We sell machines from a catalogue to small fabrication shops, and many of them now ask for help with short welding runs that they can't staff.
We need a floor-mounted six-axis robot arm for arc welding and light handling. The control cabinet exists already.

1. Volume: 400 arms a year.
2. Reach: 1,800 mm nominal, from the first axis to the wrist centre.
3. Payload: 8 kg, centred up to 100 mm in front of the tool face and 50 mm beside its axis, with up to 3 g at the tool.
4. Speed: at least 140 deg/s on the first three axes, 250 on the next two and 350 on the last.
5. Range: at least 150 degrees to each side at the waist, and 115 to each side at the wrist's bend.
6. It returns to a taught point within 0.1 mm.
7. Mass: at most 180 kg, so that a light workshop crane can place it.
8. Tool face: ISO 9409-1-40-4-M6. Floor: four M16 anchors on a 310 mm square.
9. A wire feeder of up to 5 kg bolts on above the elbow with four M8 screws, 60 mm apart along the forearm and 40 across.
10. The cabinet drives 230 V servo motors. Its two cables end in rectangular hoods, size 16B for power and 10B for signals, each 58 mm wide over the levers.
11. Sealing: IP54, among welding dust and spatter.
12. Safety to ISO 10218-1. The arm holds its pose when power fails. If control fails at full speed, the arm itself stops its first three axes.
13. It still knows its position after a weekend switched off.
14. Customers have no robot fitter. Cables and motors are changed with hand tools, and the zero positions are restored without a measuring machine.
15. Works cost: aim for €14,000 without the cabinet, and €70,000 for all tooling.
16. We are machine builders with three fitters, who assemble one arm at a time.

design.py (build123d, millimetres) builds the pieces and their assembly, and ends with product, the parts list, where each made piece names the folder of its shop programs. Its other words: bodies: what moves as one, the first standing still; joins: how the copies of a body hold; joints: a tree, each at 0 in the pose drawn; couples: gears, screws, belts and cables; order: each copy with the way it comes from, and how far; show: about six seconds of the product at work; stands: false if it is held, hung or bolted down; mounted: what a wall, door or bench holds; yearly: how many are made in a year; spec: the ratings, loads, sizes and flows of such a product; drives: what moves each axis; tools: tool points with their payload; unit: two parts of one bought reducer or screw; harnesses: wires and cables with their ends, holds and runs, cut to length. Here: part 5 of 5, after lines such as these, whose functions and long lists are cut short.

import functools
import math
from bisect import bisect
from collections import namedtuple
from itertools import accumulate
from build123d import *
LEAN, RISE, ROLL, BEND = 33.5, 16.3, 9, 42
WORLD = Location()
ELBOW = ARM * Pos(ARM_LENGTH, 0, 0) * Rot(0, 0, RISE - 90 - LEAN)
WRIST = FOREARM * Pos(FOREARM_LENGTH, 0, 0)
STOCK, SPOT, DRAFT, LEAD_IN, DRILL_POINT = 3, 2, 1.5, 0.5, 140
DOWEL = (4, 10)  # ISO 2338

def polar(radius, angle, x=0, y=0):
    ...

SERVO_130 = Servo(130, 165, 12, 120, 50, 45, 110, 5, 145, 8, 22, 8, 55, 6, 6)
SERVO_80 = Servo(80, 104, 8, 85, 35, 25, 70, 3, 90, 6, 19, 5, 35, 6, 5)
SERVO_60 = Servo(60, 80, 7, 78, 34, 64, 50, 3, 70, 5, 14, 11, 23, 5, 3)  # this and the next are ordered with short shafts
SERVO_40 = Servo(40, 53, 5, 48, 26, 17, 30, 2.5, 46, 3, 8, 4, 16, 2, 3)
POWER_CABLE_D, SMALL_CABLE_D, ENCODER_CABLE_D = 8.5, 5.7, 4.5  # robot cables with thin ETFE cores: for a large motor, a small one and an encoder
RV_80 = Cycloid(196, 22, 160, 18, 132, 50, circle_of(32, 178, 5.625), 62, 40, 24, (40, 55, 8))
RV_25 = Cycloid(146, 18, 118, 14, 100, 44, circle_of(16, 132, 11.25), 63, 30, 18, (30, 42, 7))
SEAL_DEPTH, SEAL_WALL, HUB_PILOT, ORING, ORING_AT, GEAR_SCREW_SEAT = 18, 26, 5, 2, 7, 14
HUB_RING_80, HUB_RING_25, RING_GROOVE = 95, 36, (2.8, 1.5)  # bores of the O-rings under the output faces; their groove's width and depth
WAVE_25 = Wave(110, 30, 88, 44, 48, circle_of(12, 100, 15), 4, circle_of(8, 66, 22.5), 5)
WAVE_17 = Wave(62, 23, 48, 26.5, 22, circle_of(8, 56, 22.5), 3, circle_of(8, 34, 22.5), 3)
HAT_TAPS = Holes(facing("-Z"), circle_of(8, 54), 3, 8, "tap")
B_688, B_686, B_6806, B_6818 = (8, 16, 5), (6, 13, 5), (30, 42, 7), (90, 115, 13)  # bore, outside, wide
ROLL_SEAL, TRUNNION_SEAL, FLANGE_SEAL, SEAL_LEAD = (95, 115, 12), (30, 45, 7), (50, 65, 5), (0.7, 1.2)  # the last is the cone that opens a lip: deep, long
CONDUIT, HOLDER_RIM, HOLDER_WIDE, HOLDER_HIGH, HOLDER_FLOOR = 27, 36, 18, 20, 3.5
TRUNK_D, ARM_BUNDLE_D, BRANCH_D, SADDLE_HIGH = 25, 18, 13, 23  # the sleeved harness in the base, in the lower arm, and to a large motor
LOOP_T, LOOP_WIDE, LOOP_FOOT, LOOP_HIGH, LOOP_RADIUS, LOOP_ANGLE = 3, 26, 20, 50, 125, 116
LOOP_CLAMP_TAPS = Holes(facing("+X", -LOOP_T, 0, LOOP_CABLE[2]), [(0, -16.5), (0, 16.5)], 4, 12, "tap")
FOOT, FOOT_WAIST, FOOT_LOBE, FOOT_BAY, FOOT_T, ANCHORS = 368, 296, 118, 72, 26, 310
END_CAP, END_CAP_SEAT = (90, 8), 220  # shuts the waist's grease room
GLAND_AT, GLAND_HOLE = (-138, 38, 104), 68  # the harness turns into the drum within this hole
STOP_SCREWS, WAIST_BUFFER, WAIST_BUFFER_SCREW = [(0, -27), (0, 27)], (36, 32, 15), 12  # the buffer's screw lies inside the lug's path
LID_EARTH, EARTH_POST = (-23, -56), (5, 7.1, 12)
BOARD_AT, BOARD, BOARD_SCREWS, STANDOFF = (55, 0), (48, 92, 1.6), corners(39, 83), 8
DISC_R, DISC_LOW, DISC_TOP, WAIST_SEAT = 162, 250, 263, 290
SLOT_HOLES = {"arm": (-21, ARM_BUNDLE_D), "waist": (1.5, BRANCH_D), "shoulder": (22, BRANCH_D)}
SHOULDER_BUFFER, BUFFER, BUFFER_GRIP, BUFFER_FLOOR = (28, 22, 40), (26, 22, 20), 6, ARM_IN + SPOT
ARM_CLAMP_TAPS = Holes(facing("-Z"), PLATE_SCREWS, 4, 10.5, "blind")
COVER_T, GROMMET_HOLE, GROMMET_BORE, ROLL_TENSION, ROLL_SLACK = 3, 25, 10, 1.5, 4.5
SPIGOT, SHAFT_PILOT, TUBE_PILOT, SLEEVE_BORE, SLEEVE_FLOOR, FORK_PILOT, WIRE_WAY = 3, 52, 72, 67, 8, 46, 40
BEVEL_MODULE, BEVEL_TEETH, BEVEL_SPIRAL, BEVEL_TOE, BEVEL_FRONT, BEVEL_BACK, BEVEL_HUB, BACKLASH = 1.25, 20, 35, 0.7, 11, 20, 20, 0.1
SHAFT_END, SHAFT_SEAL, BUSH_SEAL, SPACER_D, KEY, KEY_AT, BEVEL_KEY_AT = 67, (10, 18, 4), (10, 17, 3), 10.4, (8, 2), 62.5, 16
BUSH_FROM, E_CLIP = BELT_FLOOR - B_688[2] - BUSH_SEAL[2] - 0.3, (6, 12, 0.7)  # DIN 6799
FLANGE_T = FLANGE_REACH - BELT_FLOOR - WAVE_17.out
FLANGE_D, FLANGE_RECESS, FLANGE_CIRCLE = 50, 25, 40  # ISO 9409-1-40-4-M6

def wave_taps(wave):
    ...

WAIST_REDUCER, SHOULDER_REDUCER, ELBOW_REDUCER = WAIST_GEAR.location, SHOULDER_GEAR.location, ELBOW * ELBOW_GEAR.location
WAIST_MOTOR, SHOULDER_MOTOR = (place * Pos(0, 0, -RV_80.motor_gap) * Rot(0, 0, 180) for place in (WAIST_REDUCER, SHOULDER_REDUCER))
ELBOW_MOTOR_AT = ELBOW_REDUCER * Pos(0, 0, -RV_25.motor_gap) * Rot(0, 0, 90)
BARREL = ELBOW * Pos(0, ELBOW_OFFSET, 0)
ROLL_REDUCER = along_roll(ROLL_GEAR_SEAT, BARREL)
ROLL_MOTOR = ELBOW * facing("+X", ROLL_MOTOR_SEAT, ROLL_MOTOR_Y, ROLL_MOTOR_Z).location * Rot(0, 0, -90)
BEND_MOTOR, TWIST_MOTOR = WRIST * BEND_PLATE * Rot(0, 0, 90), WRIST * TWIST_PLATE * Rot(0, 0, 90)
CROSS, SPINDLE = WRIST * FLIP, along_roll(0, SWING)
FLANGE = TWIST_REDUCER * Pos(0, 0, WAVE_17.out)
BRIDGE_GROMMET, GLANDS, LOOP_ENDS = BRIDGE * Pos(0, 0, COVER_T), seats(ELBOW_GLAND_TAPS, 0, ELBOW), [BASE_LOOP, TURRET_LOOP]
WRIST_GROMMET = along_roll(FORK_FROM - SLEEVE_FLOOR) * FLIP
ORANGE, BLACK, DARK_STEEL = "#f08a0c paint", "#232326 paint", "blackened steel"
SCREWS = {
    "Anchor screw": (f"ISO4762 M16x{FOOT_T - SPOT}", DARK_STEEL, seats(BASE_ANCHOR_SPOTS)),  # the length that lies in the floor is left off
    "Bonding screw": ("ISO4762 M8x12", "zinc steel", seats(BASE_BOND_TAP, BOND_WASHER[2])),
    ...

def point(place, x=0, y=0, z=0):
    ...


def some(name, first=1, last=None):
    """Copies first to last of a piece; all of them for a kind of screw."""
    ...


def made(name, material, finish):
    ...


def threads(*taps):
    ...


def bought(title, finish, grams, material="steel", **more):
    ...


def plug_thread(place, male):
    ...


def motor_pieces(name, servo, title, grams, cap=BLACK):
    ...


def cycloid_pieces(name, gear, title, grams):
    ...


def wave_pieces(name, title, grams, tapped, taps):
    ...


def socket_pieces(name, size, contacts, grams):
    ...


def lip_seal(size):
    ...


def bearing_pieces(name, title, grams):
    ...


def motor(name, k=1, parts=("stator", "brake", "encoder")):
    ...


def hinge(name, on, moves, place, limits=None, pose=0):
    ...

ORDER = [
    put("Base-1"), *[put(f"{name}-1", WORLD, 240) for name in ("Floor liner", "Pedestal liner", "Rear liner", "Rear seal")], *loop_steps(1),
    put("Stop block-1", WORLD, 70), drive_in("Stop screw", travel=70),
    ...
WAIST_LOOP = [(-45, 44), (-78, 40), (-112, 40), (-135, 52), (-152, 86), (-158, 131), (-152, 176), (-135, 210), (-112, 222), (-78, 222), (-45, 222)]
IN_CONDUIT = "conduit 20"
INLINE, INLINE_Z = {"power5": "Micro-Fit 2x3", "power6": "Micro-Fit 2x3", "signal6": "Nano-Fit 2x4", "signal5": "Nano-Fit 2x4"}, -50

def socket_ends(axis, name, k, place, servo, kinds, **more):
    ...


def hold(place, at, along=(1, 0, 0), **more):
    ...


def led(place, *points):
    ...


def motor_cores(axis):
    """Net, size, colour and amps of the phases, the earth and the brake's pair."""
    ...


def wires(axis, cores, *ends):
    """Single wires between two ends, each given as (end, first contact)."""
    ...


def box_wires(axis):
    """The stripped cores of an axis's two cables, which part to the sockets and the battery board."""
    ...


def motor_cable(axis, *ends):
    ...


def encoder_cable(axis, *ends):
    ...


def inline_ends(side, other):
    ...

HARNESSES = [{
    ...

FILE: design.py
    "runs": [
        # The lid's leads lie in loops, so that it comes out by a hand's length for the cell to be changed.
        {"via": ["power", 210, [-220, 58, 130], [-208, 38, 156], [-202, 6, 146], [-198, 2, 116], [-186, 26, 103], "motor strip"], "cover": "ties"},
        ["signal", 50, "encoder strip"], {"via": ["battery", 40, "encoder strip"], "cover": "twisted"},
        {"via": ["encoder strip", 210, [-176, -20, 78], [-178, 12, 70], [-204, 34, 70], [-204, 42, 98], "motor strip"], "cover": "ties"},
        ["lid earth", 230, [-215, 72, 62], [-200, 76, 110], [-185, 62, 135], "motor strip"], ["earth", 90, "motor strip"],
        {"via": ["motor strip", 25, "gland", 127, "loop clamp 1"], "cover": "sleeve"},
        {"via": ["loop clamp 1", 720, *[[*polar(112, LOOP_ANGLE + angle), z] for angle, z in WAIST_LOOP], "loop clamp 2", 51, "turret fork"], "cover": "spiral"},
        *[{"via": ["turret fork", long, f"{name} slot"], "cover": "sleeve"} for name, long in zip(SLOT_HOLES, (115, 95, 74))],
        {"via": ["arm slot", 75, "holder 1"], "cover": "grey sleeve"}, {"via": ["waist slot", 8, "waist conduit"], "cover": "grey sleeve"},
        {"via": ["waist conduit", 89, "waist fork"], "cover": "grey conduit 15"},
        ["waist fork", 37, "motor1"], ["waist fork", 145, [-148, -6, 430], "encoder1"],
        {"via": ["shoulder slot", 180, [-122, 45, 298], [-108, 88, 298], "clip 1", 31, "shoulder fork"], "cover": "sleeve"},
        ["shoulder fork", 102, "motor2"], ["shoulder fork", 145, "encoder2"],
        {"via": ["holder 1", 702, [-94, -165, 285], [-61, -200, 252], [-15, -220, 218], [41, -230, 205], [96, -225, 218], [137, -215, 252], [162, -210, 303],
                 [171, -200, 359], [167, -185, 415], "holder 2"], "cover": IN_CONDUIT},
        {"via": ["holder 2", 84, "earth fork", 58, "arm clamp 1", 238, "arm clamp 2", 137, "holder 3"], "cover": "sleeve"}, ["arm earth", 100, "earth fork"],
        {"via": ["holder 3", 450, *led(ELBOW, (-3, -20, 182), (0, 26, 222), (19, 70, 238), (49, 108, 225), (88, 139, 188), (130, 172, 130)),
                 "holder 4", 234, *led(ELBOW, (178, 246, 0), (180, 222, -64)), "holder 5"], "cover": IN_CONDUIT},
        {"via": ["holder 5", 105, "clip 2", 16, "elbow fork"], "cover": "sleeve"},
        *[["elbow fork", long, end] for end, long in (("motor3", 101), ("encoder3", 130), ("motor4", 70))], ["elbow fork", 143, *led(ELBOW, (50, 100, -130)), "encoder4"],
        *[["elbow fork", long, *led(gland, (0, 40, 72)), f"{name} gland", 51, name] for name, gland, long in zip(INLINE, GLANDS, (145, 149, 175, 170))]],
    "wires": [["PE", "power.30", "earth.1", "AWG12 PTFE green-yellow"], ["PE", "power.29", "lid earth.1", "AWG12 PTFE green-yellow"], ["PE", "power.25", "arm earth.1", "AWG18 PTFE green-yellow"],
              *[wire for axis in range(1, 7) for wire in box_wires(axis)]],
    "cables": [*[motor_cable(axis, "motor strip", f"motor{axis}" if axis < 5 else f"power{axis}") for axis in range(1, 7)],
               *[encoder_cable(axis, "encoder strip", f"encoder{axis}" if axis < 5 else f"signal{axis}") for axis in range(1, 7)]]}, {
    "name": "Wrist", "after": "Dowel-2",  # plugged through the hatch on the bench; its grommet is slid along it into the sleeve
    "ends": {
        **inline_ends(1, "Arm"),
        **socket_ends(5, "Wrist", 1, BEND_MOTOR, SERVO_40, ("Micro-Fit 2x3", "JST PH 7")),
        **socket_ends(6, "Wrist", 2, TWIST_MOTOR, SERVO_40, ("Micro-Fit 2x3", "JST PH 7"))},
    "holds": {"plug fork": hold(BARREL, (71, 1, 4.5), (0.8, -0.1, -0.6)), "bridge": hold(BRIDGE_GROMMET, (0, 0, -3), (0, 0, -1), by="Elbow grommet-1", after="Elbow grommet-1"),
              "wrist grommet": hold(WRIST_GROMMET, (0, 0, -3), (0, 0, 1), by="Wrist grommet-1", after="Wrist grommet-1")},
    "runs": [
        *[[end, long, *led(BARREL, (66, 18, 34)), "plug fork"] for end, long in zip(INLINE, (90, 90, 95, 100))],
        {"via": ["plug fork", 21, "bridge", 622, "wrist grommet"], "cover": "sleeve"},
        *[["wrist grommet", long, *led(WRIST, (-164, 16, z), (-152, 29, z), *more), end] for end, long, z, more in (
            ("motor5", 78, 3, []), ("encoder5", 78, -9, []), ("motor6", 127, -3, [(-125, 32, 2)]), ("encoder6", 122, 9, [(-125, 32, 10)]))]],
    "wires": [wire for axis in (5, 6) for wire in wires(axis, motor_cores(axis), (f"power{axis}", 1), (f"motor{axis}", 1))],
    "cables": [encoder_cable(axis, f"signal{axis}", f"encoder{axis}") for axis in (5, 6)]}]

product = {
    "name": "Six-axis arc-welding robot, 1,800 mm reach, 8 kg",
    "yearly": 400,
    "pieces": {
        **made("Base", "cast iron", "#33302f paint"), **made("Turret", "ductile iron", ORANGE), **made("Lower arm", "aluminium A356", ORANGE),
        **made("Elbow housing", "aluminium A356", ORANGE), **made("Forearm tube", "aluminium A356", ORANGE),
        **made("Wrist fork", "aluminium A356", ORANGE), **made("Swing housing", "aluminium A356", ORANGE),
        **made("Forearm root", "aluminium 6061-T6", ORANGE), **made("Sleeve", "aluminium 6061-T6", BLACK), **made("Swing cap", "aluminium 6061-T6", ORANGE),
        **made("Roll shaft", "steel C45", "steel"), **made("Guard tube", "acetal (POM)", "white plastic"), **made("Tool flange", "steel C45", DARK_STEEL),
        **made("Forearm duct", "ABS", "grey plastic"), **made("Duct disc", "ABS", "grey plastic"),
        **made("Bevel cartridge", "steel C45", DARK_STEEL), **made("Bearing bush", "steel C45", DARK_STEEL),
        **made("Bevel shaft", "alloy steel 42CrMo4", "steel"), **made("Bend shaft", "alloy steel 42CrMo4", "steel"),
        **made("Bearing spacer", "free-cutting steel 11SMnPb30", "steel"), **made("Cam spacer", "free-cutting steel 11SMnPb30", "steel"),
        **made("Wrist pulley", "aluminium 6061-T6", "aluminium"), **made("Motor pulley", "aluminium 6061-T6", "aluminium"), **made("Roll pulley", "aluminium 6061-T6", "aluminium"),
        **made("Left drum cover", "steel DC01", BLACK), **made("Right drum cover", "steel DC01", BLACK), **made("Drum liner", "PET", "black plastic"),
        **made("Connection box", "aluminium A356", BLACK), **made("Box lid", "steel DC01", BLACK),
        **made("Loop bracket", "steel DC01", "zinc steel"), **made("Hub bracket", "steel DC01", "zinc steel"), **made("Entry bracket", "steel DC01", "#77727a paint"),
        **made("Motor plate", "mild steel S235", "zinc steel"), **made("Pulley washer", "stainless steel 304", "stainless steel"),
        **made("Clamp plate", "aluminium 5052-H32", "aluminium"), **made("Rear cover", "aluminium 5052-H32", ORANGE), **made("Wrist cover", "aluminium 5052-H32", "#2e2b33 paint"),
        **made("Lid gasket", "foam", "black rubber"), **made("Rear gasket", "foam", "black rubber"), **made("Wrist gasket", "foam", "black rubber"),
        **made("Belt cover", "aluminium 5052-H32", ORANGE), **made("Hatch cover", "aluminium 5052-H32", ORANGE),
        **made("Belt gasket", "foam", "black rubber"), **made("Hatch gasket", "foam", "black rubber"),
        **made("Shoulder plate", "steel C45", ORANGE), **made("Elbow plate", "steel C45", ORANGE), **made("Wire bridge", "steel DC01", "zinc steel"),
        **made("Stop block", "alloy steel 42CrMo4", DARK_STEEL), **made("Roll stop", "steel C45", DARK_STEEL), **made("Slot grommet", "rubber EPDM", "black rubber"), **made("Drum seal", "felt", "black rubber"),
        **made("Rear seal", "felt", "black rubber"), **made("Foot seal", "foam", "black rubber"),
        **made("Rear liner", "PET", "black plastic"), **made("Pedestal liner", "PET", "black plastic"), **made("Floor liner", "PET", "black plastic"),
        **made("Battery board", "FR4", "green plastic"),
        **motor_pieces("Large", SERVO_130, "2 kW 9.5 N m", (5200, 1900, 1500, 400)), **motor_pieces("Elbow", SERVO_80, "750 W 2.4 N m", (1900, 700, 650, 150)),
        **motor_pieces("Roll", SERVO_60, "400 W 1.27 N m", (950, 350, 400, 200), "aluminium"), **motor_pieces("Wrist", SERVO_40, "100 W 0.32 N m", (300, 110, 180, 50)),
        **cycloid_pieces("Large", RV_80, "cycloidal reducer, RV-80N class, 101:1, 784 N m, with input gear", (3700, 5600, 450)),
        **cycloid_pieces("Elbow", RV_25, "cycloidal reducer, RV-25N class, 126:1, 245 N m, with input gear", (1500, 2500, 200)),
        **wave_pieces("Roll", "strain wave reducer unit size 25, 50:1, hollow shaft, crossed roller bearing", (750, 900, 400), "output", wave_taps(WAVE_25)),
        **wave_pieces("Bend", "strain wave reducer unit size 17, high-torque hat type (SHG-17 class), 100:1, 31 N m and 70 at peak, sealed crossed roller bearing", (220, 290, 70), "case", HAT_TAPS),
        **wave_pieces("Twist", "strain wave reducer unit size 17 flat, 80:1, crossed roller bearing", (210, 180, 70), "output", wave_taps(WAVE_17)),
        **{f"{hand}-hand mitre gear": bought(f"spiral mitre gear, module {BEVEL_MODULE}, {BEVEL_TEETH} teeth, {hand.lower()} hand, case hardened and lapped in pairs", "steel", 22) for hand in ("Left", "Right")},
        **bearing_pieces("Shaft", "ball bearing 688-2RS, 8 x 16 x 5", 4), **bearing_pieces("Pilot", "ball bearing 686-2RS, 6 x 13 x 5", 3),
        **bearing_pieces("Swing", "ball bearing 6806-2RS C3, 30 x 42 x 7", 26), **bearing_pieces("Roll", "ball bearing 6818 C3, 90 x 115 x 13", 280),
        **{f"{name} seal": lip_seal(size) for name, size in (("Roll", ROLL_SEAL), ("Trunnion", TRUNNION_SEAL), ("Flange", FLANGE_SEAL), ("Cartridge", SHAFT_SEAL), ("Bush", BUSH_SEAL))},
        **{f"{name} hub O-ring": bought(f"ORING {bore}x{ORING}", "black rubber", 1, "rubber NBR") for name, bore in (("Large", HUB_RING_80), ("Elbow", HUB_RING_25))},
        "End cap": bought("sealing end cap {} x {}, NBR on steel".format(*END_CAP), "black rubber", 60, "rubber NBR"),
        **{f"{name} belt": bought(f"timing belt HTD {long}-5M-9", "black rubber", long // 28, "rubber CR") for name, long in (("Roll", 295), ("Bend", 380), ("Twist", 290))},
        "Power plug": bought("angled circular plug MS3108 20-15 in crimp version, 7 snap-in contacts of size 12, 500 V, 23 A without end and 41 A at most", "#4b5232 paint", 130, "aluminium", threads=plug_thread(WORLD, False)),
        "Encoder plug": bought("angled circular plug MS3108 20-29 in crimp version, 17 snap-in contacts, signal", "#4b5232 paint", 120, "aluminium", threads=plug_thread(WORLD, False)),
        **socket_pieces("Power", "16B", "modules of 8 x 40 A and 20 x 16 A at 500 V, leading earth", (140, 130)), **socket_pieces("Signal", "10B", "42 contacts, 250 V 10 A", (110, 70)),
        "Earth post": {"bought": f"STANDOFF M5x{EARTH_POST[2]}"},
        "Conduit holder": bought(f"clamp for conduit 20 / {CONDUIT}", "black plastic", 16, "PA6"),  # opens to take the conduit, and is drawn shut as one piece
        "Arm clamp": bought(f"saddle clamp {ARM_BUNDLE_D}, two M4 inserts", "black plastic", 12, "PA6", threads=threads(ARM_CLAMP_TAPS)),
        "Earth lock washer": bought("toothed lock washer DIN 6797 A 5.3", "zinc steel", 0.3),
        **{f"{name} clip": bought(f"P-clip {bore}", "black plastic", 3, "PA6") for name, bore in (("Cable", BRANCH_D), ("Elbow", ARM_BUNDLE_D))},
        "Loop clamp": bought(f"two-part cable clamp {TRUNK_D} with flared mouths, two M4 inserts", "black plastic", 48, "PA6", threads=threads(LOOP_CLAMP_TAPS)),
        "Cable gland": {"bought": "GLAND M12", "finish": "black plastic"},

        **{f"{name} boot": bought(f"rubber bushing MS3420 for a cable of {d} mm", "black rubber", 5, "rubber CR") for name, d in (("Power", POWER_CABLE_D), ("Encoder", ENCODER_CABLE_D))},
        **{f"{name} grommet": bought(f"split cable grommet {hole} x {bore}", "black rubber", hole ** 2 // 90, "rubber NBR")
           for name, hole, bore in (("Base", GLAND_HOLE, TRUNK_D), ("Elbow", GROMMET_HOLE, GROMMET_BORE), ("Wrist", WIRE_WAY, GROMMET_BORE))},
        **{f"{name} buffer": bought("block buffer {} x {} x {}, polyurethane {}".format(*size, hard), finish, grams, "polyurethane")
           for name, size, hard, finish, grams in (("Waist", WAIST_BUFFER, "95 Shore A", "black plastic", 20), ("Shoulder", SHOULDER_BUFFER, "60 Shore D", "#e08a1e plastic", 27),
                                                   ("Arm", BUFFER, "95 Shore A", "#e08a1e plastic", 13))},
        "Key": bought("parallel key DIN 6885 A 2 x 2 x 8", "steel", 0.3), "Cam washer": bought("washer 3.2 x 12 x 1", "steel", 1),
        "Clinch nut": {"bought": "CLINCH M4"}, "Motor washer": {"bought": "ISO7089 M4"}, "Cover shim": bought("shim ring DIN 988 3 x 6 x 1", "steel", 0.2),
        "Gear washer": bought("washer 3.2 x 11 x 1", "steel", 0.7), "Gear shim": bought("shim ring DIN 988 8 x 14 x 0.5, chosen for the backlash", "steel", 0.4),
        "Cam clip": {"bought": f"DIN6799 {E_CLIP[0]}"}, "Dowel": {"bought": "ISO2338 {}x{}".format(*DOWEL)}, "Bonding washer": {"bought": "ISO7089 M8"},
        "Snap ring": bought(f"snap ring SB {B_688[1]}, a circlip for bores without lugs", DARK_STEEL, 0.7, "spring steel", flexible=True),
        "Standoff": {"bought": f"STANDOFF M3x{STANDOFF}"}, "Seam nut": {"bought": "ISO4032 M4", "finish": DARK_STEEL},
        **{name: {"bought": standard, "finish": finish} for name, (standard, finish, _) in SCREWS.items()},
        "Anchor screw": bought("socket head anchor screw M16, drawn down to the floor", DARK_STEEL, 110,
                               threads=[{"male": True, "d": 16, "pitch": 2, "from": [0, 0, 0], "to": [0, 0, SPOT - FOOT_T]}])},
    "bodies": {
        "base": ["Base-1"],
        "turret": ["Turret-1", "Loop bracket-2", "Loop clamp-2", "Conduit holder-1", "Holder screw-1", "Cable clip-1", "Holder screw-6", *some("Bracket screw", 3, 4), *motor("Large", 1), *motor("Large", 2),
                   *[copy for name in ("Large reducer case", "Large O-ring", "Large input seal", "Power plug", "Encoder plug", "Power boot", "Encoder boot") for copy in some(name, 1, 2)],
                   *some("Case screw"), *some("Large motor screw"), *some("Grease plug", 2, 3), *some("Loop clamp screw", 3, 4), "Slot grommet-1"],
        "lower arm": ["Lower arm-1", "Large reducer carrier-2", "Elbow reducer carrier-1", *some("Shoulder buffer", 1, 2), *some("Arm buffer", 1, 2), *some("Buffer screw"), *some("Clamp plate", 1, 2),
                      *some("Arm clamp", 1, 2), *some("Plate screw"), *some("Hub bracket", 1, 2), *some("Bracket screw", 5, 8), *some("Conduit holder", 2, 3), *some("Holder screw", 2, 3),
                      *some("Hub screw", 19, 40), *some("Elbow screw", 17, 26), *some("Clinch nut", 9, 10), *some("Centre plug", 1, 2),
                      "Shoulder plate-1", "Elbow plate-1", "Large hub O-ring-2", "Elbow hub O-ring-1", "Earth screw-3", "Earth lock washer-3"],
        "elbow": ["Elbow housing-1", "Elbow reducer case-1", "Elbow O-ring-1", "Elbow input seal-1", *motor("Elbow"), *motor("Roll"), "Entry bracket-1", "Elbow grommet-1", *some("Cable gland", 1, 4),
                  "Rear gasket-1", "Rear cover-1", "Roll belt-1", "Roll reducer case-1", "Roll bearing outer-1", "Roll seal-1", *some("Conduit holder", 4, 5),
                  *some("Holder screw", 4, 5), *some("Elbow screw", 1, 16), *some("Elbow motor screw"), *some("Roll motor screw"), "Grease plug-4",
                  "Belt gasket-1", "Belt cover-1", *some("Belt cover screw"), "Elbow clip-1", "Holder screw-7", "Wire bridge-1", *some("Bridge screw"),
                  *some("Entry screw"), *some("Rear cover screw"), *some("Roll case screw"), *some("Motor washer", 1, 4), *some("Clinch nut", 11, 12)],
        "forearm": ["Forearm tube-1", "Roll reducer output-1", "Roll bearing inner-1", "Roll shaft-1", "Guard tube-1", "Forearm duct-1", "Duct disc-1", "Forearm root-1", "Roll stop-1", "Sleeve-1", "Wrist grommet-1", "Wrist fork-1",
                    *[copy for name in ("Wrist gasket", "Wrist cover", "Motor plate", "Shaft bearing outer") for copy in some(name, 1, 2)], *motor("Wrist", 1), *motor("Wrist", 2),
                    "Bend belt-1", "Twist belt-1", "Bend reducer case-1", "Bearing bush-1", "Bush seal-1", "Shaft bearing outer-5", "Swing bearing inner-1", "Bevel cartridge-1", "Cartridge seal-1", "Snap ring-1",
                    *[copy for name in ("Root", "Roll stop", "Tube", "Coupling", "Fork", "Tension", "Wrist motor", "Cover", "Bend case", "Bush", "Hatch") for copy in some(f"{name} screw")],
                    *some("Cartridge screw", 1, 4), *some("Cover shim", 1, 12), *some("Dowel", 1, 3), "Hatch gasket-1", "Hatch cover-1"],
        "hand": ["Swing housing-1", "Swing cap-1", "Bend reducer output-1", "Twist reducer case-1", "Bevel cartridge-2", "Pilot bearing outer-1", "Swing bearing outer-1",
                 "Flange seal-1", "Trunnion seal-1", "Cartridge seal-2", "Snap ring-2", "Centre plug-3", "Grease plug-5", *some("Shaft bearing outer", 3, 4),
                 *some("Bend ring screw"), *some("Cartridge screw", 5, 8), *some("Twist case screw"), *some("Cap screw")],
        "flange": ["Tool flange-1", "Twist reducer output-1", *some("Wrist gear screw")],
        "waist rotor": ["Large motor rotor-1", "Large input gear-1", "Large gear screw-1"],
        "shoulder rotor": ["Large motor rotor-2", "Large input gear-2", "Large gear screw-2"],
        "elbow rotor": ["Elbow motor rotor-1", "Elbow input gear-1", "Elbow gear screw-1"],
        "roll input": ["Roll wave generator-1", "Roll pulley-1", *some("Set screw")],
        "roll rotor": ["Roll motor rotor-1", "Motor pulley-1", "Pulley washer-5", "End screw-5"],
        "bend input": ["Bend shaft-1", "Bend wave generator-1", "Cam clip-1", "Wrist pulley-2", "Pulley washer-2", "End screw-2", "Key-3", "Key-4", "Shaft bearing inner-5", "Pilot bearing inner-1"],
        "bend rotor": ["Wrist motor rotor-1", "Wrist pulley-1", "Pulley washer-1", "End screw-1"],
        "twist input": ["Bevel shaft-2", "Twist wave generator-1", "Cam spacer-1", "Cam washer-1", "End screw-6", "Key-2", "Bearing spacer-2", *some("Shaft bearing inner", 3, 4),
                        "Right-hand mitre gear-1", "Gear shim-2", "Gear washer-2", "Key-6", "End screw-8"],
        "cross shaft": ["Bevel shaft-1", "Wrist pulley-4", "Pulley washer-4", "End screw-4", "Key-1", "Bearing spacer-1", *some("Shaft bearing inner", 1, 2),
                        "Left-hand mitre gear-1", "Gear shim-1", "Gear washer-1", "Key-5", "End screw-7"],
        "twist rotor": ["Wrist motor rotor-2", "Wrist pulley-3", "Pulley washer-3", "End screw-3"]},
    # The small bearings slide on their shafts; each end screw clamps pulley, inner rings and spacer against the shaft's collar.
    # The bend reducer's cam is keyed, and held against its collar by a clip; it comes out with its shaft. Both its faces and the bush are bedded on flange sealant.
    # The harness is potted inside its sleeves at the base grommet and the slot grommet.
    "joins": [["Drum liner-1", "Left drum cover-1", "glue"], ["Drum liner-2", "Right drum cover-1", "glue"], ["Duct disc-1", "Forearm duct-1", "glue"],
              ["Drum seal-1", "Left drum cover-1", "glue"], ["Drum seal-2", "Right drum cover-1", "glue"],
              *[[f"{name} seal-{k}", f"Drum liner-{k}", "glue"] for name in ("Drum", "Foot") for k in (1, 2)],
              *[[f"{name}-1", "Base-1", "glue"] for name in ("Rear seal", "Rear liner", "Pedestal liner", "Floor liner")],
              # flange sealant, which only seals: screws hold these two
              ["Connection box-1", "Base-1", "glue"], ["Swing cap-1", "Swing housing-1", "glue"]] + [[a, b, "press"] for a, b in [
        *[(copy, "Box lid-1") for copy in ("Earth post-1", *some("Standoff", 1, 4), *some("Clinch nut", 1, 8))],
        *zip(some("Clinch nut", 9, 12), ("Hub bracket-1", "Hub bracket-2", "Entry bracket-1", "Belt cover-1")),
        *[(f"{name} boot-{k}", f"{name} plug-{k}") for name in ("Power", "Encoder") for k in (1, 2)],
        *[(copy, "Base-1") for copy in ("Base grommet-1", "End cap-1")], *[(copy, "Turret-1") for copy in (*some("Large input seal", 1, 2), "Slot grommet-1")],
        *[(copy, "Elbow housing-1") for copy in ("Elbow input seal-1", "Roll seal-1")], ("Elbow grommet-1", "Wire bridge-1"), ("Roll bearing inner-1", "Roll shaft-1"),
        ("Wrist grommet-1", "Sleeve-1"), ("Shaft bearing outer-5", "Bearing bush-1"), ("Bush seal-1", "Bearing bush-1"), *[(f"Cartridge seal-{k}", f"Bevel cartridge-{k}") for k in (1, 2)],
        *[(copy, "Swing housing-1") for copy in ("Pilot bearing outer-1", "Swing bearing outer-1", "Flange seal-1", "Trunnion seal-1")],
        *[(f"Shaft bearing outer-{2 * k - 1}", f"Bevel cartridge-{k}") for k in (1, 2)]]],
    "joints": [
        hinge("waist", "base", "turret", Pos(0, 0, WAIST_SEAT), (-165, 165)),
        hinge("shoulder", "turret", "lower arm", SHOULDER_REDUCER, (-135, 80), LEAN),
        hinge("elbow", "lower arm", "elbow", ELBOW_REDUCER, (-81, 155), RISE - LEAN),
        hinge("roll", "elbow", "forearm", ROLL_REDUCER, (-160, 160), ROLL),
        hinge("bend", "forearm", "hand", WRIST, (-130, 130), -BEND),
        hinge("twist", "hand", "flange", FLANGE, (-360, 360)),
        *[hinge(name, on, name, place) for name, on, place in (
            ("waist rotor", "turret", WAIST_MOTOR), ("shoulder rotor", "turret", SHOULDER_MOTOR), ("elbow rotor", "elbow", ELBOW_MOTOR_AT),
            ("roll input", "elbow", ROLL_REDUCER), ("roll rotor", "elbow", ROLL_MOTOR), ("bend input", "forearm", WRIST), ("bend rotor", "forearm", BEND_MOTOR),
            ("twist input", "hand", SPINDLE), ("cross shaft", "hand", CROSS), ("twist rotor", "forearm", TWIST_MOTOR))]],
    "couples": [
        {"follows": "waist rotor", "drive": "waist", "ratio": 101, "between": ["Large input gear-1", "Large reducer carrier-1"], "unit": True},
        {"follows": "shoulder rotor", "drive": "shoulder", "ratio": 101, "between": ["Large input gear-2", "Large reducer carrier-2"], "unit": True},
        {"follows": "elbow rotor", "drive": "elbow", "ratio": -126, "between": ["Elbow input gear-1", "Elbow reducer carrier-1"], "unit": True},
        {"follows": "roll input", "drive": "roll", "ratio": -50, "between": ["Roll wave generator-1", "Roll reducer output-1"], "unit": True},
        {"follows": "roll rotor", "drive": "roll input", "between": ["Motor pulley-1", "Roll pulley-1"], "belt": "Roll belt-1"},
        {"follows": "bend input", "drive": "bend", "ratio": -100, "between": ["Bend wave generator-1", "Bend reducer output-1"], "unit": True},
        {"follows": "bend rotor", "drive": "bend input", "between": ["Wrist pulley-1", "Wrist pulley-2"], "belt": "Bend belt-1"},
        {"follows": "twist input", "drive": "twist", "ratio": -80, "between": ["Twist wave generator-1", "Twist reducer output-1"], "unit": True},
        {"follows": "cross shaft", "drive": "twist input", "ratio": -1, "between": ["Left-hand mitre gear-1", "Right-hand mitre gear-1"]},
        {"follows": "twist rotor", "drive": "cross shaft", "between": ["Wrist pulley-3", "Wrist pulley-4"], "belt": "Twist belt-1"}],
    # Torques: the lesser of the reducer's rating and motor x ratio x efficiency (cycloidal 0.8, strain wave with its belt 0.6).
    # At full speed the motors turn at 2,700, 2,700, 3,400, 4,000, 5,000 and 5,900 rpm; the large ones bear 3,000, the others 6,000.
    "drives": [
        {"joint": joint, "by": motor(name, k, ("stator", "rotor")), "rated": rated, "peak": peak, "speed": speed, "brake": True, **more}
        for joint, name, k, rated, peak, speed, more in (
            ("waist", "Large", 1, 760, 1960, 160, {}), ("shoulder", "Large", 2, 760, 1960, 160, {}), ("elbow", "Elbow", 1, 240, 610, 160, {}),
            ("roll", "Roll", 1, 39, 98, 300, {}), ("bend", "Wrist", 1, 19, 57, 300, {}), ("twist", "Wrist", 2, 15, 29, 440, {"with": "bend"}))],
    "tools": [{"on": "Tool flange-1", "at": point(FLANGE, z=FLANGE_T), "payload_kg": 8}],
    "harnesses": HARNESSES,
    "order": ORDER,
    "show": [
        {"move": {"waist": -30, "shoulder": -50, "elbow": 15, "roll": -45, "bend": -15, "twist": -180}, "seconds": 1.6},
        {"move": {"waist": 25, "shoulder": -58, "elbow": 24, "roll": 25, "bend": -25, "twist": 0}, "seconds": 2.2, "steady": True},
        {"move": {"waist": 40, "shoulder": -30, "elbow": -5, "roll": 80, "bend": 110, "twist": 190}, "seconds": 1.4},
        {"move": {"waist": 0, "shoulder": 0, "elbow": 0, "roll": 0, "bend": 0, "twist": 0}, "seconds": 1.3}],
    "stands": False,
    "mounted": ["Base-1", *some("Anchor screw")],
    "spec": {"grams": 160000,
             "volts": 230, "ip": 54, "mates": [["Tool flange-1", f"PCD {FLANGE_CIRCLE}"], ["Base-1", f"holes {ANCHORS}"]],
             "loads": [{"on": "Tool flange-1", "newtons": 240, "way": [0, 0, -1], "at": point(FLANGE, z=FLANGE_T + 100)}]},  # the payload at 3 g, at its centre
}
